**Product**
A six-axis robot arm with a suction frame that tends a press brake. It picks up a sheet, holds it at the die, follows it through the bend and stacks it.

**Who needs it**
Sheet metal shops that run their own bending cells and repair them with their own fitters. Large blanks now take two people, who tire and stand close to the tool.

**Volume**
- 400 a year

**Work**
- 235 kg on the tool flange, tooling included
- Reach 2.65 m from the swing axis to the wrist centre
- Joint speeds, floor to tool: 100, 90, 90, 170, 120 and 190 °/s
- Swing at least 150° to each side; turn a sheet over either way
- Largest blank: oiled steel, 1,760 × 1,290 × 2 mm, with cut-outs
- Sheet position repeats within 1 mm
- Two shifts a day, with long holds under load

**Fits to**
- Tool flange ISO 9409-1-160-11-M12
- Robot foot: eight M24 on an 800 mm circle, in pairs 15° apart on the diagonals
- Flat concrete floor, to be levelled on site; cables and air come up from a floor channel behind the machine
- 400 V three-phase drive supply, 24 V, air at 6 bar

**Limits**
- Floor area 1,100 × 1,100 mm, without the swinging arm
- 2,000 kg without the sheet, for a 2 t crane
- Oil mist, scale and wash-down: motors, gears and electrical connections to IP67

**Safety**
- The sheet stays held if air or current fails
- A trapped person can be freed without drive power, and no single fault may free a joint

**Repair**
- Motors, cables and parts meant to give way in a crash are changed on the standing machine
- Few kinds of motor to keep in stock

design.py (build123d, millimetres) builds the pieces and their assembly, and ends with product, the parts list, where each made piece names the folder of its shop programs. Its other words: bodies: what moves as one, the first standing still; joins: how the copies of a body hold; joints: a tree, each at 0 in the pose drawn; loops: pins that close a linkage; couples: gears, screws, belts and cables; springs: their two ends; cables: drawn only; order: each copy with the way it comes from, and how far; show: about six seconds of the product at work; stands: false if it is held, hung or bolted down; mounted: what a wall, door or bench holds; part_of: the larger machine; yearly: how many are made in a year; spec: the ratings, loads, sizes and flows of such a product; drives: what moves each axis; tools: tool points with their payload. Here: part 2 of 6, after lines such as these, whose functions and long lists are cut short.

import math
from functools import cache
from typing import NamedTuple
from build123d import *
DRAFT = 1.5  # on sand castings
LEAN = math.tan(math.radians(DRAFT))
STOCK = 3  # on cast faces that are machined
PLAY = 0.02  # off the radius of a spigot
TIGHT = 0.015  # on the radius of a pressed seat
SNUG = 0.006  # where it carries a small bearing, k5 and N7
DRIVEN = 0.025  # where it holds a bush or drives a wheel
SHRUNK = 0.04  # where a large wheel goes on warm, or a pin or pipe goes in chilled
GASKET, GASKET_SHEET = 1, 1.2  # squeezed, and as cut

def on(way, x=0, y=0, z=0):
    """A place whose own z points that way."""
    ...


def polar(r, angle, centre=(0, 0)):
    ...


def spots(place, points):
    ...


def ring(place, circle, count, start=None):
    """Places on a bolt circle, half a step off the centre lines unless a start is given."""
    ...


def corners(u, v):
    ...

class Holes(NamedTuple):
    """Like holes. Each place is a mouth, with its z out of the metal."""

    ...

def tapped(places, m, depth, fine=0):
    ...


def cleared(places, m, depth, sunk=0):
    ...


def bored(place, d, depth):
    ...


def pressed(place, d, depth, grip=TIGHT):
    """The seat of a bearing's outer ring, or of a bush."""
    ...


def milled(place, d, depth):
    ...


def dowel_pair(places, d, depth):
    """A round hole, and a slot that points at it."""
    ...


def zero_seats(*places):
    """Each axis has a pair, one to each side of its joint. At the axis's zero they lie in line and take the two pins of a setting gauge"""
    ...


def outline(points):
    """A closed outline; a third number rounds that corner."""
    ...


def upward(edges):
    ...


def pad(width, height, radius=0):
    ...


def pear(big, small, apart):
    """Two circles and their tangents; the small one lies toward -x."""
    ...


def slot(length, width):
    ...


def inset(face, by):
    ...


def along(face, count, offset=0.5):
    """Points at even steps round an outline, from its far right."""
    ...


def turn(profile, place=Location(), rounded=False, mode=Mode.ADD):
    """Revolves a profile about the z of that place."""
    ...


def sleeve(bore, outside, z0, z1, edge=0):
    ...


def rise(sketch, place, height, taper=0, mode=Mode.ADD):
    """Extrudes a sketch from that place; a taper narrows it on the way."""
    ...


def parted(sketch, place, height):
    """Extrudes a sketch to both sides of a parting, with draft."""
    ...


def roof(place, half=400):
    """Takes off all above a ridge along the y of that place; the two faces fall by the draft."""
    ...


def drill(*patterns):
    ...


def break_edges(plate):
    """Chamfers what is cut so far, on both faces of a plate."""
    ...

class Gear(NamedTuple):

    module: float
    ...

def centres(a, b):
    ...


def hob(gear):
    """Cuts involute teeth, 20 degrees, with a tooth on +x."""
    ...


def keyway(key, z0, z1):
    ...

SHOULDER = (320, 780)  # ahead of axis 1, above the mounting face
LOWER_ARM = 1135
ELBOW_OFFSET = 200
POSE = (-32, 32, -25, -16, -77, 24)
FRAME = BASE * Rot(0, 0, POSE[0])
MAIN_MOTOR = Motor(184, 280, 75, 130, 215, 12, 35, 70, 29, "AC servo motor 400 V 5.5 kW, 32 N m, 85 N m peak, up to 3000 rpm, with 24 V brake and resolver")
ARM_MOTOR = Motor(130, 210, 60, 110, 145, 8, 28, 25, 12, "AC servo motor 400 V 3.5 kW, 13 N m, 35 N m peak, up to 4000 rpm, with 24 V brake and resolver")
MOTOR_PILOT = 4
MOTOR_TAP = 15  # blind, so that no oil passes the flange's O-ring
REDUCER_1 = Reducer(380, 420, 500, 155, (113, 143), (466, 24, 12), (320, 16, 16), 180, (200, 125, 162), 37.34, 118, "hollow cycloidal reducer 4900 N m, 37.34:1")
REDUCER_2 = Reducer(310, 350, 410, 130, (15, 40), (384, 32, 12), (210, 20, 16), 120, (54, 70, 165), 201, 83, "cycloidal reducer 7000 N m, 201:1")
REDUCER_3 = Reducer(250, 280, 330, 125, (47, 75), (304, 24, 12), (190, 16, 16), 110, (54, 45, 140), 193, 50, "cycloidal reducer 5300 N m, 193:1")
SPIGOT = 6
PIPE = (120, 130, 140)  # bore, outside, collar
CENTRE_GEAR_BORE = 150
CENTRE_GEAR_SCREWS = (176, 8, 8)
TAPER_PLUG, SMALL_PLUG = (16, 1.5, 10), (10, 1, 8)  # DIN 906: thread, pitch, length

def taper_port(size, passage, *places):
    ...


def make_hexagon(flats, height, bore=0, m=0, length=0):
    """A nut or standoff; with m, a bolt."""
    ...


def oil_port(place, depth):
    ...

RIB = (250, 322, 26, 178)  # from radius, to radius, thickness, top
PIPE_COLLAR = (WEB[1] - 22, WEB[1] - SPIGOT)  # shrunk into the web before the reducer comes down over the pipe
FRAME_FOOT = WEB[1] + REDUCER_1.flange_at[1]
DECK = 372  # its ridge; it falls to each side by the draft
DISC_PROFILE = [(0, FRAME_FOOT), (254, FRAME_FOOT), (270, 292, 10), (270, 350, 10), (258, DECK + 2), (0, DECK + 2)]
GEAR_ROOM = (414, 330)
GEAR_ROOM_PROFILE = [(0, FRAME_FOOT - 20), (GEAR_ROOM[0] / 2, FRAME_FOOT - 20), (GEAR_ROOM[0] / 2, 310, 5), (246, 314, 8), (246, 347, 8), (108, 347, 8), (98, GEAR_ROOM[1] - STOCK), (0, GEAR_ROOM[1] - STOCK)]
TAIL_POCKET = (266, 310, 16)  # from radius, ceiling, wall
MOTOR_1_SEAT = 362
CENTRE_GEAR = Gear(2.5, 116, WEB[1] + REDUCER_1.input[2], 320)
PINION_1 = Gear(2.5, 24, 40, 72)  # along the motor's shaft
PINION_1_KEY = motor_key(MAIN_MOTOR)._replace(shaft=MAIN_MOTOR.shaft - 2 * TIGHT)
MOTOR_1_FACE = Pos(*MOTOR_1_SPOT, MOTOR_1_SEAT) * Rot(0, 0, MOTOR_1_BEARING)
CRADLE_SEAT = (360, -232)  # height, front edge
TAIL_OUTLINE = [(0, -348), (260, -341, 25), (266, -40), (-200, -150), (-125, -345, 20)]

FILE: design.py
CRADLE_SCREW_SPOTS = [(x, -315) for x in (-15, 65, 145, 225)]
CRADLE_PIN_SPOTS = [(25, -260), (185, -260)]
RING = (-120, 20, 220)  # motor face, reducer face, radius
RING_SEAT = 207
RING_PROFILE = [(0, RING[0] - STOCK), (183, RING[0] - STOCK), (217, -92, 20), (RING[2], 0), (RING[2] - 0.5, RING[1] - STOCK), (RING_SEAT + 1, RING[1] - STOCK), (RING_SEAT, RING[1]), (0, RING[1])]
RING_RELIEF = (200, -18)  # radius, up to x
RING_WALL = 30
REDUCER_PILOT = 25
BOARD_FACE = -245
PEDESTAL = [  # height; rear; front; front and x of the left shoulder; left face and its front edge
    (300, 110, 240, 205, -100, -190, 150),
    (378, 82, 290, 284, -110, BOARD_FACE + STOCK, 272),
    (620, 74, 452, 440, -110, BOARD_FACE + STOCK, 272),
    (850, 160, 390, 382, -104, -172, 296),
    (965, 262, 372, 366, -100, -121, 310)]
PEDESTAL_WALL = 16
MOTOR_POCKET = (128, 150)
STOP_PAD = (-50, 52, 70, 260, 49)  # from x, to x, length, top from axis 2, height
LOWER_PAD = 176  # its twin under the ring, turned so far about axis 2
DRAIN_BOSS = (-68, 452, 594)  # left end, face, height
COMPARTMENT = (180, 495, 130, 190)  # opening for the boards: y, z, width, height
HARNESS_IN, HARNESS_OUT = (135, 420), (230, 460)  # y and z on the pedestal's right wall
FRAME_PORTS = [(on("+X", -10, *HARNESS_IN), 60), (on("+X", -10, *HARNESS_OUT), 80), (on("+Y", -190, 260, 540), 40), (on("-Y", -180, 130, 560), 36)]  # cable ways
# The harness takes the travel of axis 1 as twist, between a grommet in the cable pipe's foot and a block clamp high on the pedestal, ahead of the balancer's barrel.
TWIST, LEAD_GRIP = 540, 20  # the leads' free length, and that of the grip at each end of it
TWIST_FOOT = PIPE_COLLAR[0] + LEAD_GRIP
TWIST_HEAD = TWIST_FOOT + TWIST
RISER_CLIP_SPOT = (34, TWIST_HEAD + LEAD_GRIP / 2)  # y and z: as near to the axis as the balancer's swing allows
RISER_BRACKET = [(43, 15, 6), (-43, 15, 6), (-43, -15, 6), (38, -128, 6), (62, -128, 6), (62, -58, 6)]  # about the clamp's middle
RISER_SHEET = 6
RISER_SEAT = on("+X", RING[1] - STOCK, *RISER_CLIP_SPOT)
RISER_SCREW_SPOTS = [(52, -68), (52, -118)]
RISER_TAPS = tapped(spots(RISER_SEAT, RISER_SCREW_SPOTS), 6, 12)  # blind, in the pedestal's corner
STOP_PIN_SPOT = (0, 292)
# The stop pin meets the base's rib at 171 degrees and bears the drive's peak at 330 MPa. In a crash it bends and takes 6.9 kJ.
# Its head lies in a slot that is open below and in front, so it comes out forward with its keeper and is renewed on the standing robot.
STOP_PIN = 45
STOP_HEAD = (64, 75, 46)  # diameter, length, across its flats
STOP_SLOT = (STOP_HEAD[2] + 0.2, 2 * STOP_HEAD[0] + 1, 10.5)  # width, length, corner; its middle is on the lug's face
STOP_FACE, STOP_TOP = STOP_PIN_SPOT[1] + STOP_HEAD[0] / 2, 352
STOP_LUG = [(-90, 232), (90, 232), (62, STOP_FACE), (-62, STOP_FACE)]
KEEPER = (116, 72, 12)
KEEPER_SEAT = on("+Y", 0, STOP_FACE, FRAME_FOOT + STOP_HEAD[1] / 2)
KEEPER_SPOTS = corners(42, 20)
KEEPER_TAPS = tapped(spots(KEEPER_SEAT, KEEPER_SPOTS), 12, 21)
STOP_PIN_TAP = tapped([on("-Y", 0, -STOP_HEAD[0] / 2, -STOP_HEAD[1] / 2)], 8, 16)
PIPE_SEAL = (PIPE[1], 160, 12)
BOARD_COVER = (164, 224, 3)
COVER_SCREW_SPOTS = [(side * 74, z) for side in (-1, 1) for z in (-104, 0, 104)]
BOARD_SEAT = on("-X", BOARD_FACE, *COMPARTMENT[:2])
AXIS_2_LEFT, AXIS_2_RIGHT = on("-X", RING[0], *SHOULDER), on("+X", RING[1], *SHOULDER)
FRAME_OIL = [oil_port(Pos(150, -60, MOTOR_1_SEAT), MOTOR_1_SEAT - GEAR_ROOM[1] + 3), oil_port(AXIS_2_LEFT * Pos(*polar(108, 0)), RING_WALL + 3)]
AXIS_2 = Pos(0, *SHOULDER)
OIL_2 = [taper_port(TAPER_PLUG, 24, AXIS_2 * Rot(70, 0, 0) * on("+Y", -45, RING[2] - 1)), taper_port(TAPER_PLUG, 85, on("+Y", -45, *DRAIN_BOSS[1:]))]  # fill and drain; the plug beside the motor shows the level
ZERO_2 = Rot(45, 0, 0)
FRAME_ZEROS = zero_seats(on("+X", DISC_PROFILE[2][0], 0, 320), AXIS_2 * ZERO_2 * on("+Y", y=RING[2]))
FRAME_UNDER_HOLES = [bored(on("-Z", z=FRAME_FOOT), REDUCER_1.body, 14), bored(on("-Z", z=GEAR_ROOM[1] - STOCK), PIPE_SEAL[1], PIPE_SEAL[2] + STOCK), tapped(REDUCER_1.case_ring(on("-Z", z=FRAME_FOOT)), 12, 22)]
MOTOR_1_FLAT = (MAIN_MOTOR.side + 8, MAIN_MOTOR.side + 8, 12)
MOTOR_1_PAD = (196, 196, 25)  # the metal under it
CRADLE_FLAT = Pos(60, CRADLE_SEAT[1] - 80) * pad(520, 160)
FRAME_TOP_HOLES = [bored(MOTOR_1_FACE, MAIN_MOTOR.pilot, MOTOR_1_SEAT - GEAR_ROOM[1] + 1), milled(Pos(150, -60, DECK), 26, DECK - MOTOR_1_SEAT), tapped(MAIN_MOTOR.bolts(MOTOR_1_FACE), 12, MOTOR_TAP),
                   tapped(spots(Pos(0, 0, CRADLE_SEAT[0]), CRADLE_SCREW_SPOTS), 16, 34), Holes(spots(Pos(0, 0, CRADLE_SEAT[0]), CRADLE_PIN_SPOTS), 12, 14, "fit"), FRAME_OIL[0]]
FRAME_RIGHT_HOLES = [bored(AXIS_2_RIGHT, REDUCER_2.body, REDUCER_PILOT), tapped(REDUCER_2.case_ring(AXIS_2_RIGHT), 12, 23)]
FRAME_LEFT_HOLES = [milled(AXIS_2_LEFT * Pos(0, 0, STOCK), 2 * MOTOR_POCKET[0] - 6, STOCK), bored(AXIS_2_LEFT, MAIN_MOTOR.pilot, RING_WALL + 1), tapped(MAIN_MOTOR.bolts(AXIS_2_LEFT), 12, MOTOR_TAP), tapped(spots(BOARD_SEAT, COVER_SCREW_SPOTS), 5, 10)]
STOP_PIN_TIP = FRAME_FOOT - RIB[3] - 6
STOP_PIN_PROFILE = [(0, -STOP_HEAD[1]), (STOP_HEAD[0] / 2, -STOP_HEAD[1], 1.5), (STOP_HEAD[0] / 2, 0), (STOP_PIN / 2, 10), (STOP_PIN / 2, STOP_PIN_TIP, 1.5), (0, STOP_PIN_TIP)]
CENTRE_GEAR_PROFILE = sleeve(CENTRE_GEAR_BORE, 2 * CENTRE_GEAR.tip, CENTRE_GEAR.z0, CENTRE_GEAR.z1)
CENTRE_GEAR_HOLES = cleared(ring(Pos(0, 0, CENTRE_GEAR.z1), *CENTRE_GEAR_SCREWS[:2]), 8, CENTRE_GEAR.z1 - CENTRE_GEAR.z0 + 1, 9)


def pedestal_section(z, rear, front, shoulder, shoulder_x, left, edge):
    right = RING[1] - STOCK
    return Pos(0, 0, z) * outline([(right, rear + 1), (right, front - 1), (0, front), (shoulder_x, shoulder, 20), (left, edge), (left, rear - left * LEAN), (0, rear)])


def pedestal_room_section(z, rear, front, shoulder, shoulder_x, left, edge):
    wall = PEDESTAL_WALL
    return Pos(0, 0, z) * outline([(0, rear + wall, 8), (0, front - wall - 6, 8), (shoulder_x + 6, shoulder - wall - 4, 8), (left + wall, edge - 12, 8), (left + wall, rear + wall + 6, 8)])


@cache
def frame_outside():
    with BuildPart() as frame:
        rise(outline(STOP_LUG), Pos(0, 0, FRAME_FOOT), STOP_TOP - FRAME_FOOT + 2)
        roof(Pos(0, 0, STOP_TOP))
        turn(DISC_PROFILE, rounded=True)
        rise(outline(TAIL_OUTLINE), Pos(0, 0, FRAME_FOOT), DECK + 2 - FRAME_FOOT)
        for k in (0, 3):
            turn([(0, -60), (8, -60), (20, -35), (20, 12), (0, 12)], MAIN_MOTOR.bolts(MOTOR_1_FACE)[k])
        roof(Pos(0, 0, DECK))
        loft([pedestal_section(*row) for row in PEDESTAL], ruled=True)
        turn(RING_PROFILE, on("+X", 0, *SHOULDER), rounded=True)
        for angle, reach in ((0, STOP_PAD[0]), (0, STOP_PAD[1]), (LOWER_PAD, STOP_PAD[1])):
            rise(pad(STOP_PAD[2], STOP_PAD[4], 5), AXIS_2 * Rot(angle, 0, 0) * on("+X", z=STOP_PAD[3] - STOP_PAD[4] / 2), reach, 2 * DRAFT)
        rise(pad(36, 40, 10), on("+X", 0, DRAIN_BOSS[1] - 18, DRAIN_BOSS[2]), DRAIN_BOSS[0], DRAFT)
        rise(pad(BOARD_COVER[0] + 6, BOARD_COVER[1] + 6, 11), BOARD_SEAT * Pos(0, 0, -STOCK - 1), STOCK + 1, 10)
        turn([(0, STOCK), (MOTOR_POCKET[0], STOCK), (MOTOR_POCKET[1], RING[0] - BOARD_FACE + 5), (0, RING[0] - BOARD_FACE + 5)], AXIS_2_LEFT, mode=Mode.SUBTRACT)
    return frame.part


@cache
def frame_rooms():
    """What the cores leave: gear room, reducer room, the compartment with its cable ways, and the pocket under the tail."""
    with BuildPart() as gears:
        turn(GEAR_ROOM_PROFILE, rounded=True)
        rise(pad(*MOTOR_1_PAD), MOTOR_1_FACE, GEAR_ROOM[1] - MOTOR_1_SEAT, mode=Mode.SUBTRACT)
        turn(sleeve(0, 2 * PINION_1.tip + 10, -PINION_1.z1 - 5, GEAR_ROOM[1] - MOTOR_1_SEAT), MOTOR_1_FACE)
        turn(sleeve(0, PIPE[1] + 6, FRAME_FOOT, DECK + 30))
        turn(sleeve(0, MAIN_MOTOR.pilot - 8, GEAR_ROOM[1] - MOTOR_1_SEAT - 4, 40), MOTOR_1_FACE)
    with BuildPart() as reducer:
        wide, pilot = REDUCER_2.body / 2 + 3, REDUCER_2.body / 2 - 3
        turn([(0, RING[0] - 40), (MAIN_MOTOR.pilot / 2 - 4, RING[0] - 40), (MAIN_MOTOR.pilot / 2 - 4, RING[0] + RING_WALL), (RING_RELIEF[0] - 20, RING[0] + RING_WALL, 12), (RING_RELIEF[0], -70, 12), (RING_RELIEF[0], RING_RELIEF[1], 8),
              (wide, RING_RELIEF[1]), (wide, RING[1] - REDUCER_PILOT + 1), (pilot, RING[1] - REDUCER_PILOT + 1), (pilot, RING[1] + 40), (0, RING[1] + 40)], on("+X", 0, *SHOULDER), rounded=True)
    with BuildPart() as boards:
        loft([pedestal_room_section(*row) for row in PEDESTAL[1:4]], ruled=True)
        turn([(0, -300), (MOTOR_POCKET[1] + 18, -300), (MOTOR_POCKET[0] + PEDESTAL_WALL, RING[0] - 4), (RING[2] - 28, RING[0] - 4), (RING[2] - 4, -90), (RING[2] - 4, 30), (0, 30)], on("+X", 0, *SHOULDER), mode=Mode.SUBTRACT)
        rise(pad(600, 600), Pos(0, SHOULDER[0], SHOULDER[1] - 70), 200, mode=Mode.SUBTRACT)
        rise(pad(*COMPARTMENT[2:], 14), BOARD_SEAT * Pos(0, 0, 40), -70)
        for place, d in FRAME_PORTS:
            turn(sleeve(0, d, 0, 90), place)
    with BuildPart() as tail:
        rise(inset(outline(TAIL_OUTLINE), TAIL_POCKET[2]), Pos(0, 0, FRAME_FOOT - 20), TAIL_POCKET[1] - FRAME_FOOT + 20)
        turn(sleeve(0, 2 * TAIL_POCKET[0], 0, DECK), mode=Mode.SUBTRACT)
    return gears.part, reducer.part, boards.part, tail.part


def make_frame():
    with BuildPart() as frame:
        add(frame_outside())
        add(frame_rooms(), mode=Mode.SUBTRACT)
        rise(pad(*MOTOR_1_FLAT), MOTOR_1_FACE, 20, mode=Mode.SUBTRACT)
        rise(CRADLE_FLAT, Pos(0, 0, CRADLE_SEAT[0]), 20, mode=Mode.SUBTRACT)
        rise(pad(*STOP_SLOT), Pos(0, STOP_FACE, FRAME_FOOT), STOP_HEAD[1], mode=Mode.SUBTRACT)
        drill(*FRAME_UNDER_HOLES, *FRAME_TOP_HOLES, *FRAME_RIGHT_HOLES, *FRAME_LEFT_HOLES, FRAME_OIL[1], *OIL_2, KEEPER_TAPS, RISER_TAPS, FRAME_ZEROS)
    return frame.part


def make_stop_pin():
    with BuildPart() as pin:
        turn(STOP_PIN_PROFILE)
        rise(pad(STOP_HEAD[2], 2 * STOP_HEAD[0]), Pos(0, 0, -STOP_HEAD[1]), STOP_HEAD[1] + STOP_PIN_TIP, mode=Mode.INTERSECT)
        drill(STOP_PIN_TAP)
    return pin.part


def make_keeper():
    with BuildPart() as keeper:
        top = Pos(0, 0, KEEPER[2])
        rise(pad(*KEEPER[:2], 8), Location(), KEEPER[2])
        drill(cleared(spots(top, KEEPER_SPOTS), 12, KEEPER[2]), cleared([top], 8, KEEPER[2]))
    return keeper.part


def make_riser_bracket():
    with BuildPart() as bracket:
        rise(outline(RISER_BRACKET), Location(), RISER_SHEET)
        drill(cleared(spots(Pos(0, 0, RISER_SHEET), RISER_SCREW_SPOTS), 6, RISER_SHEET), RISER_CLIP_TAPS)
    return bracket.part


def make_centre_gear():
    with BuildPart() as gear:
        turn(CENTRE_GEAR_PROFILE)
        hob(CENTRE_GEAR)
        drill(CENTRE_GEAR_HOLES)
    return gear.part


def wheel_profile(gear, bore, hub=()):
    """A gear blank; hub: diameter, from z, to z."""
    d, z0, z1 = hub or (0, gear.z0, gear.z1)
    below = [(d / 2, z0), (d / 2, gear.z0)] if z0 < gear.z0 else []
    above = [(d / 2, gear.z1), (d / 2, z1)] if z1 > gear.z1 else []
    return [(bore / 2, z0, 0.5), *below, (gear.tip, gear.z0), (gear.tip, gear.z1), *above, (bore / 2, z1, 0.5)]


def make_wheel(gear, key, hub=()):
    profile = wheel_profile(gear, key.shaft, hub)
    with BuildPart() as wheel:
        turn(profile)
        hob(gear)
        keyway(key, profile[0][1], profile[-1][1])
    return wheel.part


def make_pinion_1():
    return make_wheel(PINION_1, PINION_1_KEY)


# ---------------------------------------------------------------- boards behind the frame's cover
BOARD, BOARD_CORNER = 1.6, 2
STANDOFF, LONG_STANDOFF, STANDOFF_THREAD = 6, 40, 5.5
BRAKE_BOARD = (116, 60, 60)  # width, height, place up the cover; it stands behind the buttons
MEASURING_BOARD = (116, 70, -10)
BUTTON_PITCH = 28
BUTTON_SPOTS = [*[(BUTTON_PITCH * (k - 1.5), BRAKE_BOARD[2] + side * BUTTON_PITCH / 2) for k in range(3) for side in (1, -1)], (44, BRAKE_BOARD[2])]  # one a brake, and the enable button that is held with it
BUTTON = (16, 14, 25)  # thread, its length, depth behind the cover's face
BUTTON_GUARD = (22, 25, 6)  # bore, outside, height
BUTTON_CAP = (13, 4.5)  # diameter, height; its stroke is 2
BUTTON_NUT = (19, 3, BUTTON[0])
BUTTON_PLUGS = [(15 * (k - 3), 14) for k in range(len(BUTTON_SPOTS))]  # on the brake release board
SUPPLY_PLUG, COIL_PLUGS = (BUTTON_PLUGS[-1][0], -6), -22
BATTERY = (56, 36, 20, (-30, -70))
JUNCTION = (56, 36, 40, (32, -70))
UNIT_LUGS = (23, 2)  # from the middle, thickness


def board_spots(board):
    return corners(board[0] / 2 - 4, board[1] / 2 - 4)


POST_SPOTS = [(u, board[2] + v) for board in (BRAKE_BOARD, MEASURING_BOARD) for u, v in board_spots(board)]
UNIT_SPOTS = [(unit[3][0] + side * UNIT_LUGS[0], unit[3][1]) for unit in (BATTERY, JUNCTION) for side in (-1, 1)]
COVER_TAPS = tapped(spots(Pos(0, 0, BOARD_COVER[2]), POST_SPOTS + UNIT_SPOTS), 3, BOARD_COVER[2] + 1)


def make_board_cover():
    with BuildPart() as cover:
        top = Pos(0, 0, BOARD_COVER[2])
        rise(pad(*BOARD_COVER[:2], 8), Location(), BOARD_COVER[2])
        drill(Holes(spots(top, BUTTON_SPOTS), BUTTON[0] + 0.2, BOARD_COVER[2]), cleared(spots(top, COVER_SCREW_SPOTS), 5, BOARD_COVER[2]), COVER_TAPS)
    return cover.part


def make_board_gasket():
    with BuildPart() as gasket:  # it seals rim and screw holes; each button seals on the cover with its own O-ring
        top = Pos(0, 0, GASKET_SHEET)
        rise(pad(*BOARD_COVER[:2], 8), Location(), GASKET_SHEET)
        drill(cleared(spots(top, COVER_SCREW_SPOTS), 5, GASKET_SHEET), Holes(spots(top, POST_SPOTS + UNIT_SPOTS), 3.2, GASKET_SHEET), Holes(spots(top, BUTTON_SPOTS), BUTTON_NUT[0] + 5, GASKET_SHEET))
    return gasket.part


def make_board(board):
    with BuildPart() as laminate:
        rise(pad(*board[:2], BOARD_CORNER), Location(), BOARD)
        drill(Holes(spots(Pos(0, 0, BOARD), board_spots(board)), 3.2, BOARD))
    return laminate.part


def make_brake_board():
    return make_board(BRAKE_BOARD)


def make_measuring_board():
    return make_board(MEASURING_BOARD)


@cache
def make_standoff(height):
    with BuildPart() as post:
        add(make_hexagon(5.5, height, 0, 3, GASKET + BOARD_COVER[2]))
        turn(sleeve(0, 3, height - STANDOFF_THREAD, height), mode=Mode.SUBTRACT)
    return post.part


@cache
def make_button():
    m, threaded, depth = BUTTON
    with BuildPart() as button:
        turn([(0, -depth), (m / 2 - 1, -depth), (m / 2 - 1, -threaded), (m / 2, -threaded), (m / 2, 0), (BUTTON_GUARD[1] / 2, 0), (BUTTON_GUARD[1] / 2, BUTTON_GUARD[2], 0.5),
              (BUTTON_GUARD[0] / 2, BUTTON_GUARD[2], 0.5), (BUTTON_GUARD[0] / 2, 1.5), (BUTTON_CAP[0] / 2, 1.5), (BUTTON_CAP[0] / 2, BUTTON_CAP[1], 0.5), (0, BUTTON_CAP[1])])
    return button.part


def make_lugged_unit(unit):
    with BuildPart() as case:
        rise(pad(unit[0], 14, 3), Location(), UNIT_LUGS[1])
        rise(pad(unit[0] - 20, unit[1], 3), Location(), unit[2])
        drill(cleared(spots(Pos(0, 0, UNIT_LUGS[1]), [(-UNIT_LUGS[0], 0), (UNIT_LUGS[0], 0)]), 3, UNIT_LUGS[1]))
    return case.part


# ---------------------------------------------------------------- balancer; its z runs from the pivots to the rod's eye
PIVOT = (150, -400, 610)
CRANK = 225  # the eye, behind axis 2
CANT = math.degrees(math.atan2(SHOULDER[1] - PIVOT[2], SHOULDER[0] - PIVOT[1]))  # the eye lies toward the pivots when the arm stands upright, so the balancer works alike forward and back
EYE_SPOT = polar(CRANK, 180 + CANT)
EYE_AT = polar(CRANK, 180 + CANT - POSE[1], (SHOULDER[0] - PIVOT[1], SHOULDER[1] - PIVOT[2]))
DRAWN = math.hypot(*EYE_AT)
SHORTEST = math.hypot(SHOULDER[0] - PIVOT[1], SHOULDER[1] - PIVOT[2]) - CRANK
SLOPE = math.degrees(math.atan2(EYE_AT[1], EYE_AT[0]))
BALANCER = FRAME * Pos(*PIVOT) * Rot(SLOPE - 90, 0, 0)
ROD = BALANCER * Pos(0, 0, DRAWN)
BARREL = (165, 153, -180, 365)  # outer radius, bore, rear face, the inner spring's seat
SPRINGS = ((296, 25, 6.25), (230, 20, 8.25), (176, 16, 11))  # outside, wire, active coils; the middle one is wound left-handed
TERRACE = 12  # each spring is centred at both ends: over a step of the piston, and in a step of the barrel
SPRING_SEATS = [BARREL[3] - TERRACE * k for k in (2, 1, 0)]
NOSE = (72, 402, 90)  # radius, face, bore
LOBES = (190, 168, 22, -75, 36)  # radius, radius between, half angle, first lobe, thickness
BARREL_PROFILE = [(0, BARREL[2]), (BARREL[0], BARREL[2]), (BARREL[0], BARREL[3] + 14, 30), (NOSE[0] + 4, BARREL[3] + 22, 6), (NOSE[0], NOSE[1]), (0, NOSE[1])]
BARREL_ROOM = [(0, BARREL[2] - 50), (BARREL[1], BARREL[2] - 50), (BARREL[1], SPRING_SEATS[0] - TERRACE), *[(outside / 2 + 1.5, z - drop) for (outside, _, _), z in zip(SPRINGS, SPRING_SEATS) for drop in (TERRACE, 0)],
               (NOSE[2] / 2 - 3, BARREL[3]), (NOSE[2] / 2 - 3, NOSE[1] + 50), (0, NOSE[1] + 50)]
BOSS = (52, 200)  # radius, face
PIVOT_BUSH = (50, 58, 30, 72, 4.7)  # bore, outside, length, flange, its thickness
LIFTING_BOSS = (14, 170)
END_COVER = 12
END_SCREW_SPOTS = [polar(174, LOBES[3] + 120 * k + 18 * j) for k in range(3) for j in (-1, 0, 1)]
CAP_SCREWS = (166, 4, 10)
CAP_PROFILE = [(0, 10), (56, 10), (66, 0), (97, 0), (97, 6, 1.5), (72, 6), (60, 16), (0, 16)]
COVER_OPENING = 120  # for the tool that takes the springs' load
SLEEVE_SCREWS = (116, 6, 8)
SLEEVE_FLANGE = 10
ROD_D = 60
ROD_BUSH = (ROD_D + 0.08, 65 + 2 * TIGHT, 40)  # ISO 3547, made oversize for its H7 seat; its bore is drawn as fitted
SLEEVE_END = 245
BUSH_SEAT = ROD_BUSH[1] / 2 - TIGHT
WIPER = (ROD_D, 75, 8)
WIPER_SEAT = NOSE[1] + SLEEVE_FLANGE - WIPER[2]
GUIDE_PROFILE = [(BUSH_SEAT, SLEEVE_END, 0.5), (41, SLEEVE_END, 2), (41, BARREL[3] - 5), (NOSE[2] / 2 - PLAY, BARREL[3]), (NOSE[2] / 2 - PLAY, NOSE[1]), (NOSE[0] - 2, NOSE[1], 0.5),
                 (NOSE[0] - 2, NOSE[1] + SLEEVE_FLANGE, 1), (WIPER[1] / 2, NOSE[1] + SLEEVE_FLANGE, 0.5), (WIPER[1] / 2, WIPER_SEAT), (BUSH_SEAT, WIPER_SEAT, 0.5), (BUSH_SEAT, WIPER_SEAT - ROD_BUSH[2]), (31.5, WIPER_SEAT - ROD_BUSH[2]),
                 (31.5, SLEEVE_END + ROD_BUSH[2]), (BUSH_SEAT, SLEEVE_END + ROD_BUSH[2])]
PISTON_FACE = -164 - SHORTEST  # from the eye
PISTON_PROFILE = [(13, -TERRACE, 0.5), (150, -TERRACE, 2), (150, 0, 1), *[corner for k, (outside, wire, _) in enumerate(SPRINGS) for corner in ((outside / 2 - wire - 1, TERRACE * k), (outside / 2 - wire - 1, TERRACE * (k + 1), 1.5))],
                  (ROD_D / 2 + PLAY, 3 * TERRACE, 1), (ROD_D / 2 + PLAY, TERRACE), (13, TERRACE, 0.5)]
SPRING_FREE = 815  # 66 N/mm together: they pull 20.5 kN with the arm upright, and 36.5 kN, which is 8 kN m on axis 2, at full reach
# There they are 266 long and, with their ends ground, over 55 from solid.
# They see 750 to 780 MPa of shear, which hot-coiled, hardened, peened and preset bar bears
SPRING_FITTED = SPRING_SEATS[0] - PISTON_FACE - DRAWN
EYE = (50, 36, 95, 56)  # radius, width, neck length, neck width
EYE_BEARING = (40, 80, 28)
ROD_ENDS = (PISTON_FACE + TERRACE, -EYE[2])
STUD = 56
ROD_HOLES = [tapped([on("-Z", z=ROD_ENDS[0]), on("+Z", z=ROD_ENDS[1])], 24, 42)]
EYE_HOLES = [pressed(on("+X", EYE[1] / 2), EYE_BEARING[1], (EYE[1] + EYE_BEARING[2]) / 2), milled(on("+X", EYE[1] / 2), EYE_BEARING[1] - 8, EYE[1] + 0.5)]
EYE_TAP = tapped([on("-Z", z=-EYE[2])], 24, 34)
BARREL_REAR_HOLES = [tapped([Pos(*spot) * on("-Z", z=BARREL[2]) for spot in END_SCREW_SPOTS], 12, 22)]
BARREL_FRONT_HOLES = [bored(Pos(0, 0, NOSE[1]), NOSE[2], NOSE[1] - BARREL[3] + 1), tapped(ring(Pos(0, 0, NOSE[1]), *SLEEVE_SCREWS[:2]), 8, 18)]
BARREL_SIDE_HOLES = [pressed(on(way, x), PIVOT_BUSH[1], PIVOT_BUSH[2] + 2, DRIVEN) for way, x in (("+X", BOSS[1]), ("-X", -BOSS[1]))]
END_COVER_HOLES = [cleared(spots(Pos(0, 0, END_COVER), END_SCREW_SPOTS), 12, END_COVER + 1), tapped(ring(Pos(0, 0, END_COVER), *CAP_SCREWS[:2], 20), 8, END_COVER + 3)]
CAP_HOLES = cleared(ring(Pos(0, 0, 6), *CAP_SCREWS[:2], -20), 8, 7)
GUIDE_HOLES = cleared(ring(Pos(0, 0, NOSE[1] + SLEEVE_FLANGE), *SLEEVE_SCREWS[:2]), 8, SLEEVE_FLANGE + 1)

CRADLE_PARTING = -335
CRADLE_EAR = (209, 265, 62)  # inner face, outer face, radius; from the balancer's middle
CRADLE_FOOT = 50
CRADLE_FRONT = [(-CRADLE_EAR[1], CRADLE_SEAT[0] - 12), (94, CRADLE_SEAT[0] - 12), (CRADLE_EAR[1], 450, 90), (CRADLE_EAR[1], 700), (CRADLE_EAR[0], 700), (CRADLE_EAR[0], 484, 30), (112, CRADLE_SEAT[0] + CRADLE_FOOT + STOCK, 60),
                (-CRADLE_EAR[0], CRADLE_SEAT[0] + CRADLE_FOOT + STOCK, 12), (-CRADLE_EAR[0], 700), (-CRADLE_EAR[1], 700)]
CRADLE_SIDE = [(-238, CRADLE_SEAT[0]), (-238, 430, 30), (-322, PIVOT[2] + CRADLE_EAR[2] + 2, 10), (-484, PIVOT[2] + CRADLE_EAR[2] - 3, CRADLE_EAR[2]), (-352, 410, 60), (-345, CRADLE_SEAT[0])]
PIVOT_SCREWS = (78, 3, 8)
PIVOT_FLANGE = (96, 8, 17)  # diameter, thickness, sunk
PIVOT_SHANK = (58, CRADLE_EAR[1] - PIVOT_FLANGE[2] + PIVOT_FLANGE[1] - BOSS[1] - 5)  # diameter, and the shoulder that takes the bush's thrust
PIVOT_PROFILE = [(0, 0), (PIVOT_FLANGE[0] / 2, 0, 0.5), (PIVOT_FLANGE[0] / 2, PIVOT_FLANGE[1], 0.5), (PIVOT_SHANK[0] / 2 - PLAY, PIVOT_FLANGE[1]), (PIVOT_SHANK[0] / 2 - PLAY, PIVOT_SHANK[1], 0.5),
                 (PIVOT_BUSH[0] / 2 - PLAY, PIVOT_SHANK[1]), (PIVOT_BUSH[0] / 2 - PLAY, 85, 1.5), (0, 85)]
PIVOT_HOLES = cleared(ring(on("-Z"), *PIVOT_SCREWS[:2], 0), 8, PIVOT_FLANGE[1] + 1)
PIVOT_SEATS = [on(way, side * CRADLE_EAR[1], *PIVOT[1:]) for way, side in (("+X", 1), ("-X", -1))]
CRADLE_SIDE_HOLES = [[milled(seat, PIVOT_FLANGE[0] + 2, PIVOT_FLANGE[2]), bored(seat * Pos(0, 0, -PIVOT_FLANGE[2]), PIVOT_SHANK[0], CRADLE_EAR[1] - CRADLE_EAR[0] - PIVOT_FLANGE[2] + 1),
                      tapped(ring(seat * Pos(0, 0, -PIVOT_FLANGE[2]), *PIVOT_SCREWS[:2], 0), 8, 16)] for seat in PIVOT_SEATS]
CRADLE_TOP = Pos(-PIVOT[0], 0, CRADLE_SEAT[0] + CRADLE_FOOT + STOCK)
CRADLE_TOP_HOLES = [cleared(spots(CRADLE_TOP, CRADLE_SCREW_SPOTS), 16, CRADLE_FOOT + STOCK + 1, STOCK)]

CRADLE_UNDER_HOLES = dowel_pair([Pos(x - PIVOT[0], y) * on("-Z", z=CRADLE_SEAT[0]) for x, y in CRADLE_PIN_SPOTS], 12, 14)


def lobed():
    points = [(polar(LOBES[0], a - LOBES[2]), polar(LOBES[0], a), polar(LOBES[0], a + LOBES[2]), polar(LOBES[1], a + 60), polar(LOBES[0], a + 120 - LOBES[2])) for a in range(LOBES[3], LOBES[3] + 360, 120)]
    return upward([Edge.make_three_point_arc(*p[k:k + 3]) for p in points for k in (0, 2)])


@cache
def barrel_outside():
    with BuildPart() as barrel:
        turn(BARREL_PROFILE, rounded=True)
        turn([(0, BARREL[2]), (LOBES[0] + 2, BARREL[2]), (LOBES[0] + 2, BARREL[2] + LOBES[4], 4), (BARREL[0] - 1, BARREL[2] + LOBES[4] + 14), (0, BARREL[2] + LOBES[4] + 14)], rounded=True)
        roof(on("+Y", y=LOBES[0] - 9))
        for way in ("+X", "-X"):
            turn([(0, 0), (BOSS[0] + 8, 0), (BOSS[0], BOSS[1]), (0, BOSS[1])], on(way))
        turn([(0, 0), (LIFTING_BOSS[0] + 25, 0), (LIFTING_BOSS[0] - 6, BARREL[0] + 10), (0, BARREL[0] + 10)], on("-Y", z=LIFTING_BOSS[1]))
    return barrel.part


def make_balancer_barrel():
    with BuildPart() as barrel:
        add(barrel_outside())
        turn(BARREL_ROOM, rounded=True, mode=Mode.SUBTRACT)
        rise(Face(Wire.make_circle(LOBES[0] + 5), [lobed().outer_wire()]), Pos(0, 0, BARREL[2]), LOBES[4] + 14, mode=Mode.SUBTRACT)
        drill(*BARREL_REAR_HOLES, *BARREL_FRONT_HOLES, *BARREL_SIDE_HOLES)
    return barrel.part


def make_balancer_cover():
    with BuildPart() as cover:
        rise(lobed(), Location(), END_COVER)
        break_edges(cover)
        turn(sleeve(0, COVER_OPENING, 0, END_COVER), mode=Mode.SUBTRACT)
        drill(*END_COVER_HOLES)
    return cover.part


def make_balancer_cap():
    with BuildPart() as cap:
        turn(CAP_PROFILE)
        drill(CAP_HOLES)
    return cap.part


def make_guide():
    with BuildPart() as guide:
        turn(GUIDE_PROFILE)
        drill(GUIDE_HOLES)
    return guide.part


def make_piston():
    with BuildPart() as piston:
        turn(PISTON_PROFILE)
    return piston.part


def make_piston_rod():
    with BuildPart() as rod:
        turn(sleeve(0, ROD_D, *ROD_ENDS))
        drill(*ROD_HOLES)
    return rod.part


def eye_outline():
    shoulder = math.sqrt(EYE[0] ** 2 - (EYE[3] / 2) ** 2)
    arc = Edge.make_three_point_arc((EYE[3] / 2, -shoulder), (0, EYE[0]), (-EYE[3] / 2, -shoulder))
    sharp = upward([arc, *Wire.make_polygon([(-EYE[3] / 2, -shoulder), (-EYE[3] / 2, -EYE[2]), (EYE[3] / 2, -EYE[2]), (EYE[3] / 2, -shoulder)], close=False).edges()])
    return sharp.fillet_2d(15, [v for v in sharp.vertices() if v.Y > 1 - EYE[2]])


def make_rod_eye():
    with BuildPart() as eye:
        rise(eye_outline(), on("+X", -EYE[1] / 2), EYE[1])
        drill(*EYE_HOLES, EYE_TAP)
    return eye.part


def make_stud():
    with BuildPart() as stud:
        turn([(0, -STUD), (12, -STUD, 0.6), (12, 0), (0, 0)])
    return stud.part


def make_spring(outside, wire, coils):
    with BuildPart() as spring:
        turn(sleeve(outside - 2 * wire, outside, 0, SPRING_FITTED))
    return spring.part


def make_outer_spring():
    return make_spring(*SPRINGS[0])


def make_middle_spring():
    return make_spring(*SPRINGS[1])


def make_inner_spring():
    return make_spring(*SPRINGS[2])


@cache
def make_pivot_bush():
    bore, outside, length, flange, thick = PIVOT_BUSH
    with BuildPart() as bush:
        turn([(bore / 2 + PLAY, -length, 0.5), (outside / 2, -length, 0.5), (outside / 2, 0), (flange / 2, 0), (flange / 2, thick), (bore / 2 + PLAY, thick, 0.5)])
    return bush.part


@cache
def cradle_outside():
    with BuildPart() as cradle:
        parted(outline(CRADLE_FRONT), on("-Y", y=CRADLE_PARTING), 160)
        rise(outline(CRADLE_SIDE), on("+X", -CRADLE_EAR[1] - 5), 2 * CRADLE_EAR[1] + 10, mode=Mode.INTERSECT)
    return cradle.part


def make_cradle():
    with BuildPart() as cradle:
        add(cradle_outside())
        drill(*CRADLE_SIDE_HOLES[0], *CRADLE_SIDE_HOLES[1], *CRADLE_TOP_HOLES, *CRADLE_UNDER_HOLES)
    return cradle.part


@cache
def make_pivot_pin():
    with BuildPart() as pin:
        turn(PIVOT_PROFILE)
        drill(PIVOT_HOLES)
    return pin.part


# ---------------------------------------------------------------- lower arm; its z runs from axis 2 to axis 3
ARM_ROWS = [  # at even steps: left face, right face, crease, rear, front
    (125, 372, 258, 160, 160), (128, 378, 266, 154, 150), (145, 394, 281, 140, 143), (168, 409, 296, 127, 140), (185, 422, 311, 120, 138),
    (188, 432, 326, 121, 136), (200, 438, 340, 132, 138), (237, 436, 352, 148, 148), (240, 425, 362, 158, 158)]
ARM_STEP = LOWER_ARM / (len(ARM_ROWS) - 1)
ARM_WALL = 11
HUBS = ((60, 172, 0), (235, 165, LOWER_ARM))  # face, radius, height
RECESSES = ((98, 150, 146, 80, 145), (268, 140, 268, 75, -110))  # floor, radius; floor, radius and reach of its nose
THROAT = (190, 30, 8)  # squares off the edge where the lower recess meets the hollow
SLANTS = ([(205, -190), (404, 256), (500, 256), (500, -190)], [(342, 1313), (444, 860), (500, 860), (500, 1313)])
EARS = (30, 58, 56)  # inner and outer face from the balancer's middle, radius
EAR_PLAN = [(EARS[0] - 1, 0), (EARS[1] + 11, 0), (EARS[1] + 11 - 300 * LEAN, -300), (EARS[0] - 1 + 300 * LEAN, -300)]
EAR_OUTLINE = [(-CRANK - 100, 0, EARS[2]), (-60, -158), (-60, 158)]
EYE_PIN_SCREWS = (66, 3, 6)
EYE_PIN_FLANGE = 82
EYE_PIN_SHANK = (48, 8 + EARS[1] - EYE_BEARING[2] / 2)  # diameter, and the shoulder that the bearing is pressed up to
EYE_PIN_FILLET, EYE_BEARING_EDGE = 1, 1.1
EYE_PIN_PROFILE = [(0, 0), (EYE_PIN_FLANGE / 2, 0, 0.5), (EYE_PIN_FLANGE / 2, 8, 0.5), (EYE_PIN_SHANK[0] / 2 - PLAY, 8), (EYE_PIN_SHANK[0] / 2 - PLAY, EYE_PIN_SHANK[1], 0.5), (EYE_BEARING[0] / 2 + TIGHT, EYE_PIN_SHANK[1]),
                   (EYE_BEARING[0] / 2 + TIGHT, EYE_PIN_SHANK[1] + EYE_BEARING[2] + 2), (EYE_BEARING[0] / 2 - PLAY, EYE_PIN_SHANK[1] + EYE_BEARING[2] + 3), (EYE_BEARING[0] / 2 - PLAY, 2 * EARS[1] + 12, 1.5), (0, 2 * EARS[1] + 12)]
EYE_PIN_HOLES = cleared(ring(on("-Z"), *EYE_PIN_SCREWS[:2], 0), 6, 9)
EYE_SEAT = on("+X", PIVOT[0] + EARS[1], *EYE_SPOT)
ARM_POCKETS = [(388, -45, 290), (388, 45, 290), (432, -45, 830), (432, 60, 830)]  # floor, y, z
ARM_POCKET = (56, 28)
ARM_DIMPLES = [milled(on("+X", x + 12, y, z), 28, 12) for x, y, z in ((378, -95, 228), (420, 87, 632))]
CLIP = (86, 30, 66, 54, 66)  # DIN 3015 block clamp for the harness: length, width, height, bore, between its screws
CLIP_SEATS = [on("+X", 185, 0, 185), on("+X", 285, 0, 985)]  # pads inside the noses of the two recesses
CLIP_HOLES = tapped([seat * Pos(side * CLIP[4] / 2, 0) for seat in CLIP_SEATS for side in (-1, 1)], 6, 16)
CLIP_SPOTS = [tuple((seat * Pos(0, 0, CLIP[2] / 2)).position) for seat in CLIP_SEATS]
RISER_CLIP_TAPS = tapped([on("-Z", side * CLIP[4] / 2) for side in (-1, 1)], 6, RISER_SHEET + 2)  # a third such clamp stands on the frame's riser bracket
BUFFER = (40, 63, 36)  # a polyurethane sleeve, in halves round a pin, ends the travel of axes 2 and 3, 1.5 degrees outside each range: bore, outside, length
BUFFER_PIN = (50, 4, 50)  # its head's diameter and thickness, and its depth in the arm
BUFFER_HEAD = (18, 6, 6.5)  # it unscrews, so that the sleeve is changed on the standing robot: its spigot's diameter and depth in the pin, and how deep its screw is sunk
BUFFER_STRAP = (BUFFER[1] - 2 * DRIVEN, BUFFER[1] + 1.4, 5, 6.5)  # bore, as drawn tight on both halves, outside, width, and its place on the sleeve, clear of what the sleeve meets
BUFFER_LUG = (240, 8, 42, 135)  # on the shoulder's hub: the pin's radius and angle, the radius round it, its right face
ELBOW_BUFFER = 205  # below axis 3
BUFFER_SEATS = [on("-X", HUBS[0][0] + 5, *polar(*BUFFER_LUG[:2])), on("-X", 226, 0, LOWER_ARM - ELBOW_BUFFER)]
BUFFER_HOLES = [holes for seat in BUFFER_SEATS for holes in (milled(seat * Pos(0, 0, 20), BUFFER[1] + 3, 20), bored(seat, BUFFER[0], BUFFER_PIN[2]))]
BUFFER_PIN_PROFILE = [(0, -BUFFER_PIN[2]), (BUFFER[0] / 2 + SHRUNK, -BUFFER_PIN[2], 1.5), (BUFFER[0] / 2 + SHRUNK, BUFFER[2], 0.5), (0, BUFFER[2])]
BUFFER_PIN_HOLES = [bored(Pos(0, 0, BUFFER[2]), *BUFFER_HEAD[:2]), tapped([Pos(0, 0, BUFFER[2] - BUFFER_HEAD[1])], 6, 14)]
BUFFER_HEAD_PROFILE = [(0, 0.2 - BUFFER_HEAD[1]), (BUFFER_HEAD[0] / 2 - PLAY, 0.2 - BUFFER_HEAD[1], 0.5), (BUFFER_HEAD[0] / 2 - PLAY, 0), (BUFFER_PIN[0] / 2, 0, 0.5), (BUFFER_PIN[0] / 2, BUFFER_PIN[1], 1), (0, BUFFER_PIN[1])]
BUFFER_HEAD_HOLES = cleared([Pos(0, 0, BUFFER_PIN[1])], 6, BUFFER_PIN[1] + BUFFER_HEAD[1] + 1, BUFFER_HEAD[2])
ARM_ZEROS = zero_seats(ZERO_2 * on("+Y", 80, HUBS[0][1]), on("+Y", 250, HUBS[1][1], LOWER_ARM))
BUMPER = (60, 25, 10, 20)  # a chafing pad for hoses on the lower arm: square, high, stud, its length
BUMPER_SEAT = on("+Y", 250, 144, 700)
ARM_LEFT_HOLES = [bored(on("-X", hub[0], 0, hub[2]), reducer.spigot, SPIGOT + 2) for hub, reducer in zip(HUBS, (REDUCER_2, REDUCER_3))]
ARM_RIGHT_HOLES = [*[cleared(reducer.output_ring(on("+X", recess[0], 0, hub[2])), 16, recess[0] - hub[0] + 1, STOCK) for hub, recess, reducer in zip(HUBS, RECESSES, (REDUCER_2, REDUCER_3))],
                   milled(EYE_SEAT * Pos(0, 0, 8), EYE_PIN_FLANGE + 2, 8), bored(EYE_SEAT, EYE_PIN_SHANK[0], EARS[1] - EARS[0]), tapped(ring(EYE_SEAT, *EYE_PIN_SCREWS[:2], 0), 6, 12)]
LEFT_EAR_BORE = milled(on("-X", PIVOT[0] - EARS[1] - 8, *EYE_SPOT), EYE_BEARING[0], EARS[1] - EARS[0] + 8)
ARM_FRONT_HOLES = [tapped([BUMPER_SEAT], BUMPER[2], 23)]
ARM_REAR_HOLE = tapped([on("-Y", PIVOT[0] + 5, -139, 125)], 10, 14)  # for equipment


def arm_section(k, wall=0):
    left, right, crease, rear, front = (size + way * wall for size, way in zip(ARM_ROWS[k], (1, -1, 0, -1, -1)))
    edge = 22 - wall
    return Pos(0, 0, k * ARM_STEP) * outline([(left, 0), (left + 4, 20 - rear, edge), (crease, -rear, 40), (right - 4, 26 - rear, edge), (right, 0), (right - 4, front, edge), (left + 4, front, edge)])


@cache
def lower_arm_outside():
    with BuildPart() as ears:
        for side in (-1, 1):
            rise(outline([(PIVOT[0] + side * x, y) for x, y in EAR_PLAN]), Pos(0, 0, -200), 400)
        rise(outline(EAR_OUTLINE), on("+X") * Rot(0, 0, CANT), 2 * PIVOT[0], mode=Mode.INTERSECT)
    with BuildPart() as lug:
        rise(outline([(HUBS[0][0], 150), (BUFFER_LUG[3], 150), (BUFFER_LUG[3] - 150 * LEAN, 300), (HUBS[0][0] + 150 * LEAN, 300)]), Pos(0, 0, -100), 200)
        rise(pear(68, BUFFER_LUG[2], 140), on("+X") * Rot(0, 0, 180 + BUFFER_LUG[1]) * Pos(140 - BUFFER_LUG[0], 0), 200, mode=Mode.INTERSECT)
    with BuildPart() as arm:
        loft([arm_section(k) for k in range(len(ARM_ROWS))])
        for face, radius, z in HUBS:
            turn(sleeve(0, 2 * radius, face, 450), on("+X", z=z))
        add([ears.part, lug.part])
        for slant in SLANTS:
            loft([on("-Y", -abs(y) * LEAN, y) * outline(slant) for y in (-200, 0, 200)], ruled=True, mode=Mode.SUBTRACT)
        rise(pad(BUMPER[0] + 10, BUMPER[0] + 10, 10), BUMPER_SEAT * Pos(0, 0, -12), 12, 10)
    return arm.part


@cache
def lower_arm_room():
    with BuildPart() as room:
        loft([arm_section(k, ARM_WALL) for k in range(1, len(ARM_ROWS) - 1)])
        for slant in SLANTS:
            rise(outline(slant), on("-Y", -ARM_WALL - 5, 200), 400, mode=Mode.SUBTRACT)
        for (floor, radius, nose_floor, nose, reach), hub in zip(RECESSES, HUBS):
            turn([(0, floor), (radius, floor, 8), (radius, 480), (0, 480)], on("+X", z=hub[2]), rounded=True)
            rise(pear(radius - 3, nose, abs(reach)), on("+X", nose_floor + 4, 0, hub[2]) * Rot(0, 0, math.copysign(90, -reach)), 476 - nose_floor)
        rise(pad(*THROAT), on("+X", ARM_ROWS[1][0] + ARM_WALL, 0, ARM_STEP - 10), 16)
        turn([(0, -40), (16, -40, 4), (26, -8), (0, -8)], BUMPER_SEAT, mode=Mode.SUBTRACT)
        for seat in CLIP_SEATS:
            rise(pad(CLIP[0] + 4, CLIP[1] + 4, 6), seat, -70, mode=Mode.SUBTRACT)
        turn([(0, -BUFFER_PIN[2] - 8), (32, -BUFFER_PIN[2] - 8, 6), (40, 25), (0, 25)], BUFFER_SEATS[1], rounded=True, mode=Mode.SUBTRACT)
    return room.part


def make_lower_arm():
    with BuildPart() as arm:
        add(lower_arm_outside())
        add(lower_arm_room(), mode=Mode.SUBTRACT)
        turn(sleeve(0, 2 * HUBS[1][1] + 4, 0, 20), on("-X", HUBS[1][0], 0, LOWER_ARM), mode=Mode.SUBTRACT)
        for x, y, z in ARM_POCKETS:
            rise(slot(*ARM_POCKET), on("+X", x, y, z) * Rot(0, 0, 90), 20, mode=Mode.SUBTRACT)
        drill(*ARM_LEFT_HOLES, LEFT_EAR_BORE, *ARM_RIGHT_HOLES, *ARM_FRONT_HOLES, ARM_REAR_HOLE, *ARM_DIMPLES, *BUFFER_HOLES, CLIP_HOLES, ARM_ZEROS)
    return arm.part


def make_eye_pin():
    with BuildPart() as pin:
        turn(EYE_PIN_PROFILE)
        shoulder = pin.edges().filter_by(GeomType.CIRCLE).filter_by_position(Axis.Z, EYE_PIN_SHANK[1] - 0.1, EYE_PIN_SHANK[1] + 0.1)
        fillet(shoulder.sort_by(SortBy.RADIUS)[0], EYE_PIN_FILLET)
        drill(EYE_PIN_HOLES)
    return pin.part


@cache
def make_buffer_pin():
    with BuildPart() as pin:
        turn(BUFFER_PIN_PROFILE)
        drill(*BUFFER_PIN_HOLES)
    return pin.part


@cache
def make_buffer_head():
    with BuildPart() as head:
        turn(BUFFER_HEAD_PROFILE)
        drill(BUFFER_HEAD_HOLES)
    return head.part


@cache
def make_buffer_half():
    with BuildPart() as half:
        turn(sleeve(*BUFFER[:2], 0, BUFFER[2], 1))
        rise(pad(BUFFER[1] + 2, BUFFER[1] + 2), Pos(-BUFFER[1] / 2 - 1, 0), BUFFER[2], mode=Mode.SUBTRACT)
    return half.part


@cache
def make_clip():
    """Its two halves are drawn shut; the harness runs along its y."""
    length, width, height, bore, apart = CLIP
    with BuildPart() as clip:
        rise(pad(length, width, 3), Location(), height)
        turn(sleeve(0, bore, -width, width), on("+Y", z=height / 2), mode=Mode.SUBTRACT)
        drill(cleared(spots(Pos(0, 0, height), [(-apart / 2, 0), (apart / 2, 0)]), 6, height))
    return clip.part


def make_bumper():
    with BuildPart() as bumper:
        rise(pad(BUMPER[0], BUMPER[0], 10), Location(), BUMPER[1], 8)
        turn(sleeve(0, BUMPER[2], -BUMPER[3], 0))
    return bumper.part


# ---------------------------------------------------------------- arm housing; its y is axis 4
EGG = [(178, -182, 174), (178, 178, 174), (-45, 178, 170), (-322, 72, 50), (-332, -168, 60)]
CASE = (-266, -180, -150)  # gear case: rim, floor, front
CASE_RIM = 24
ROOM_CORNER = 6
GEAR_PLATE = 19  # steel, so that it grows with the iron case; it lies on the bare rim under twelve screws of its own, which hold 36 kN by friction
CASE_SCREWS = 12
NOSE_FACE = 190
HOUSING_PROFILE = [(0, CASE[2] - 5), (138, CASE[2] - 5), (124, 110), (126, 120), (126, NOSE_FACE, 3), (0, NOSE_FACE)]
DRUM = (80, 100, 160, 185)  # motor face, inside of that wall, reducer face, radius
DRUM_SEAT = 167
DRUM_PROFILE = [(0, DRUM[0] + STOCK), (DRUM[3] - 35, DRUM[0] + STOCK), (DRUM[3] + 2, DRUM[1], 10), (DRUM[3], DRUM[2] - STOCK), (DRUM_SEAT + 1, DRUM[2] - STOCK), (DRUM_SEAT, DRUM[2]), (0, DRUM[2])]
MOTOR_3_SEAT = (180, 180, 20)
MOTOR_3_BOSS = [(0, -27), (13, -27, 3), (20, -19), (0, -19)]  # closes each screw hole toward the oil
MOTOR_3_ROOM = (194, -106)  # width, ceiling
GUSSET = [(-15, -170), (DRUM[0] + 10, -285), (DRUM[0] + 10, -140), (-15, -140)]
TOP_RIB = [(CASE[2] - 5, 100), (95, 100), (70, 147, 12), (CASE[2] - 5, 147)]
TOP_RIB_WIDTH = 40
TOP_RIB_HOLES = tapped([on("+Z", 0, y, TOP_RIB[-1][1]) for y in (-105, 45)], 12, 14)  # for equipment
FRONT_BEARING, REAR_BEARING = (160, 220, 38), (140, 190, 32)
FRONT_SEAL, REAR_SEAL = (180, 220, 15), (125, 150, 12)
FRONT_BEARING_Y = NOSE_FACE - 55
HOUSING_BORE = 178  # the shoulders behind both taper bearings touch only their cups, and leave room for the cages
FRONT_SHOULDER = 204
SHIM = (140.1, 152, 2)  # picked at assembly for the bearings' preload; the nut pulls gear, cone and shim solid against the shaft's shoulder while the gear is still warm
HOUSING_RELIEF = [(0, -134), (121, -134, 12), (110, 118, 12), (0, 118)]
# At the peak of 3700 N m the slow pinion sees 580 MPa at the root and 1450 MPa on the flank, and the fast pinion 555 and 1440.
# The bearing seats are bored within 0.015 of their places, with the dowel holes in one set-up. The pinion shafts are ground in three classes of tooth thickness, 0.01 apart,
THINNED = 0.02
TUBE_GEAR = Gear(3, 90, 184, 236, THINNED)  # the gears' z runs to the rear
SLOW_PINION, SLOW_WHEEL = Gear(3, 17, 182, 237, THINNED), Gear(2, 77, 237, 264, THINNED)
FAST_PINION, FAST_WHEEL = Gear(2, 17, 235, 264, THINNED), Gear(1.25, 81, 185, 205, THINNED)
PINION_4 = Gear(1.25, 17, 34, 57)
BEARINGS_4 = (195, 210, 85)  # the directions from shaft to shaft
SLOW_SPOT = polar(centres(TUBE_GEAR, SLOW_PINION), BEARINGS_4[0])
FAST_SPOT = polar(centres(SLOW_WHEEL, FAST_PINION), BEARINGS_4[1], SLOW_SPOT)
MOTOR_4_SPOT = polar(centres(FAST_WHEEL, PINION_4), BEARINGS_4[2], FAST_SPOT)
MOTOR_4_FACE = on("+Y", MOTOR_4_SPOT[0], CASE[2], MOTOR_4_SPOT[1])
LAY_BEARING = (25, 52, 15)
END_FLOAT = 0.5  # of each lay shaft between its two bearings
LAY_RELIEF = (44, LAY_BEARING[2] + 1)  # behind rollers and inner ring: diameter, depth
CABLE_WAY = (-156, 84, 50)  # dry passage through the gear case: x, z, diameter
FLOOR_4, RIM_4 = on("-Y", y=CASE[1]), on("-Y", y=CASE[0])
COVER_4 = on("-Y", y=CASE[0] - GEAR_PLATE)
CASE_SCREW_SPOTS = along(inset(outline(EGG), CASE_RIM / 2), CASE_SCREWS)
PLATE_SCREW_SPOTS = along(inset(outline(EGG), CASE_RIM / 2), CASE_SCREWS, 0)
CASE_PIN_SPOTS = along(inset(outline(EGG), CASE_RIM / 2), 2 * CASE_SCREWS)[1::CASE_SCREWS]
ELBOW_LEFT, ELBOW_RIGHT = on("-X", DRUM[0], 0, -ELBOW_OFFSET), on("+X", DRUM[2], 0, -ELBOW_OFFSET)
HOUSING_OIL = [oil_port(on("+Y", -280, CASE[2], -122), CASE[2] - CASE[1] + 3), oil_port(ELBOW_LEFT * Pos(0, 112, -STOCK - 1), DRUM[1] - DRUM[0])]
OIL_3_4 = [taper_port(TAPER_PLUG, 50, Pos(0, 0, -ELBOW_OFFSET) * Rot(20, 0, 0) * on("+Y", 112, DRUM[3] + 2)), taper_port(TAPER_PLUG, CASE_RIM + 3, on("+Z", 0, -222, EGG[1][1]))]  # each room's second plug
HOUSING_ZEROS = zero_seats(on("+Y", 138, DRUM[3] + 1, -ELBOW_OFFSET), on("+Z", 0, 175, HOUSING_PROFILE[-2][0]))


def lay_seats(face, turned=Location()):
    """Reliefs and bearing seats of both lay shafts, in the gear room's floor or in the gear plate."""
    places = [face * Pos(*spot) * turned for spot in (SLOW_SPOT, FAST_SPOT)]
    return [Holes(places, *LAY_RELIEF, "mill"), Holes(places, LAY_BEARING[1] - 2 * SNUG, LAY_BEARING[2], "fit")]


# The harness passes the turning tube shaft in a smooth guard tube that stands still on the gear plate.
GUARD = (84, 90, 8, 525)  # bore, outside, and its two ends from the gear plate's rear face
GUARD_SCREWS = (176, 4, 5)
GUARD_FLANGE = (192, 8, 98, 48)  # diameter and thickness, then those of its socket
GUARD_PROFILE = [(GUARD[1] / 2 + 0.05, -GUARD_FLANGE[3], 1), (GUARD_FLANGE[2] / 2, -GUARD_FLANGE[3], 0.5), (GUARD_FLANGE[2] / 2, 0), (GUARD_FLANGE[0] / 2, 0), (GUARD_FLANGE[0] / 2, GUARD_FLANGE[1], 2),
                 (GUARD[0] / 2, GUARD_FLANGE[1], 5), (GUARD[0] / 2, -GUARD[2]), (GUARD[1] / 2 + 0.05, -GUARD[2])]
GUARD_HOLES = cleared(ring(Pos(0, 0, GUARD_FLANGE[1]), *GUARD_SCREWS[:2], 15), 5, GUARD_FLANGE[1] + 1)
HOUSING_REAR_HOLES = [pressed(FLOOR_4, REAR_BEARING[1], REAR_BEARING[2] - 2), *lay_seats(FLOOR_4), tapped(spots(RIM_4, CASE_SCREW_SPOTS + PLATE_SCREW_SPOTS), 8, 20), Holes(spots(RIM_4, CASE_PIN_SPOTS), 8, 12, "fit")]
HOUSING_FRONT_HOLES = [pressed(on("+Y", y=NOSE_FACE), FRONT_BEARING[1], NOSE_FACE - FRONT_BEARING_Y), milled(on("+Y", y=FRONT_BEARING_Y), FRONT_SHOULDER, FRONT_BEARING_Y - HOUSING_RELIEF[-1][1] + 1)]
HOUSING_MOTOR_HOLES = [bored(MOTOR_4_FACE, ARM_MOTOR.pilot, MOTOR_PILOT + 1), milled(MOTOR_4_FACE, 36, CASE[2] - CASE[1] + 1), tapped(ARM_MOTOR.bolts(MOTOR_4_FACE), 8, 16), milled(HOUSING_OIL[0].places[0] * Pos(0, 0, 8), 26, 8), HOUSING_OIL[0]]
HOUSING_RIGHT_HOLES = [bored(ELBOW_RIGHT, REDUCER_3.body, REDUCER_PILOT), tapped(REDUCER_3.case_ring(ELBOW_RIGHT), 12, 22)]
HOUSING_LEFT_HOLES = [bored(ELBOW_LEFT, MAIN_MOTOR.pilot, DRUM[1] - DRUM[0] + 1), tapped(MAIN_MOTOR.bolts(ELBOW_LEFT), 12, MOTOR_TAP),
                      milled(HOUSING_OIL[1].places[0] * Pos(0, 0, 1), 26, 1), HOUSING_OIL[1]]
GEAR_PLATE_BACK = Pos(0, 0, GEAR_PLATE)
GEAR_PLATE_WINDOWS = [milled(GEAR_PLATE_BACK, REAR_SEAL[0] + 7, GEAR_PLATE), milled(GEAR_PLATE_BACK * Pos(*CABLE_WAY[:2]), CABLE_WAY[2], GEAR_PLATE)]
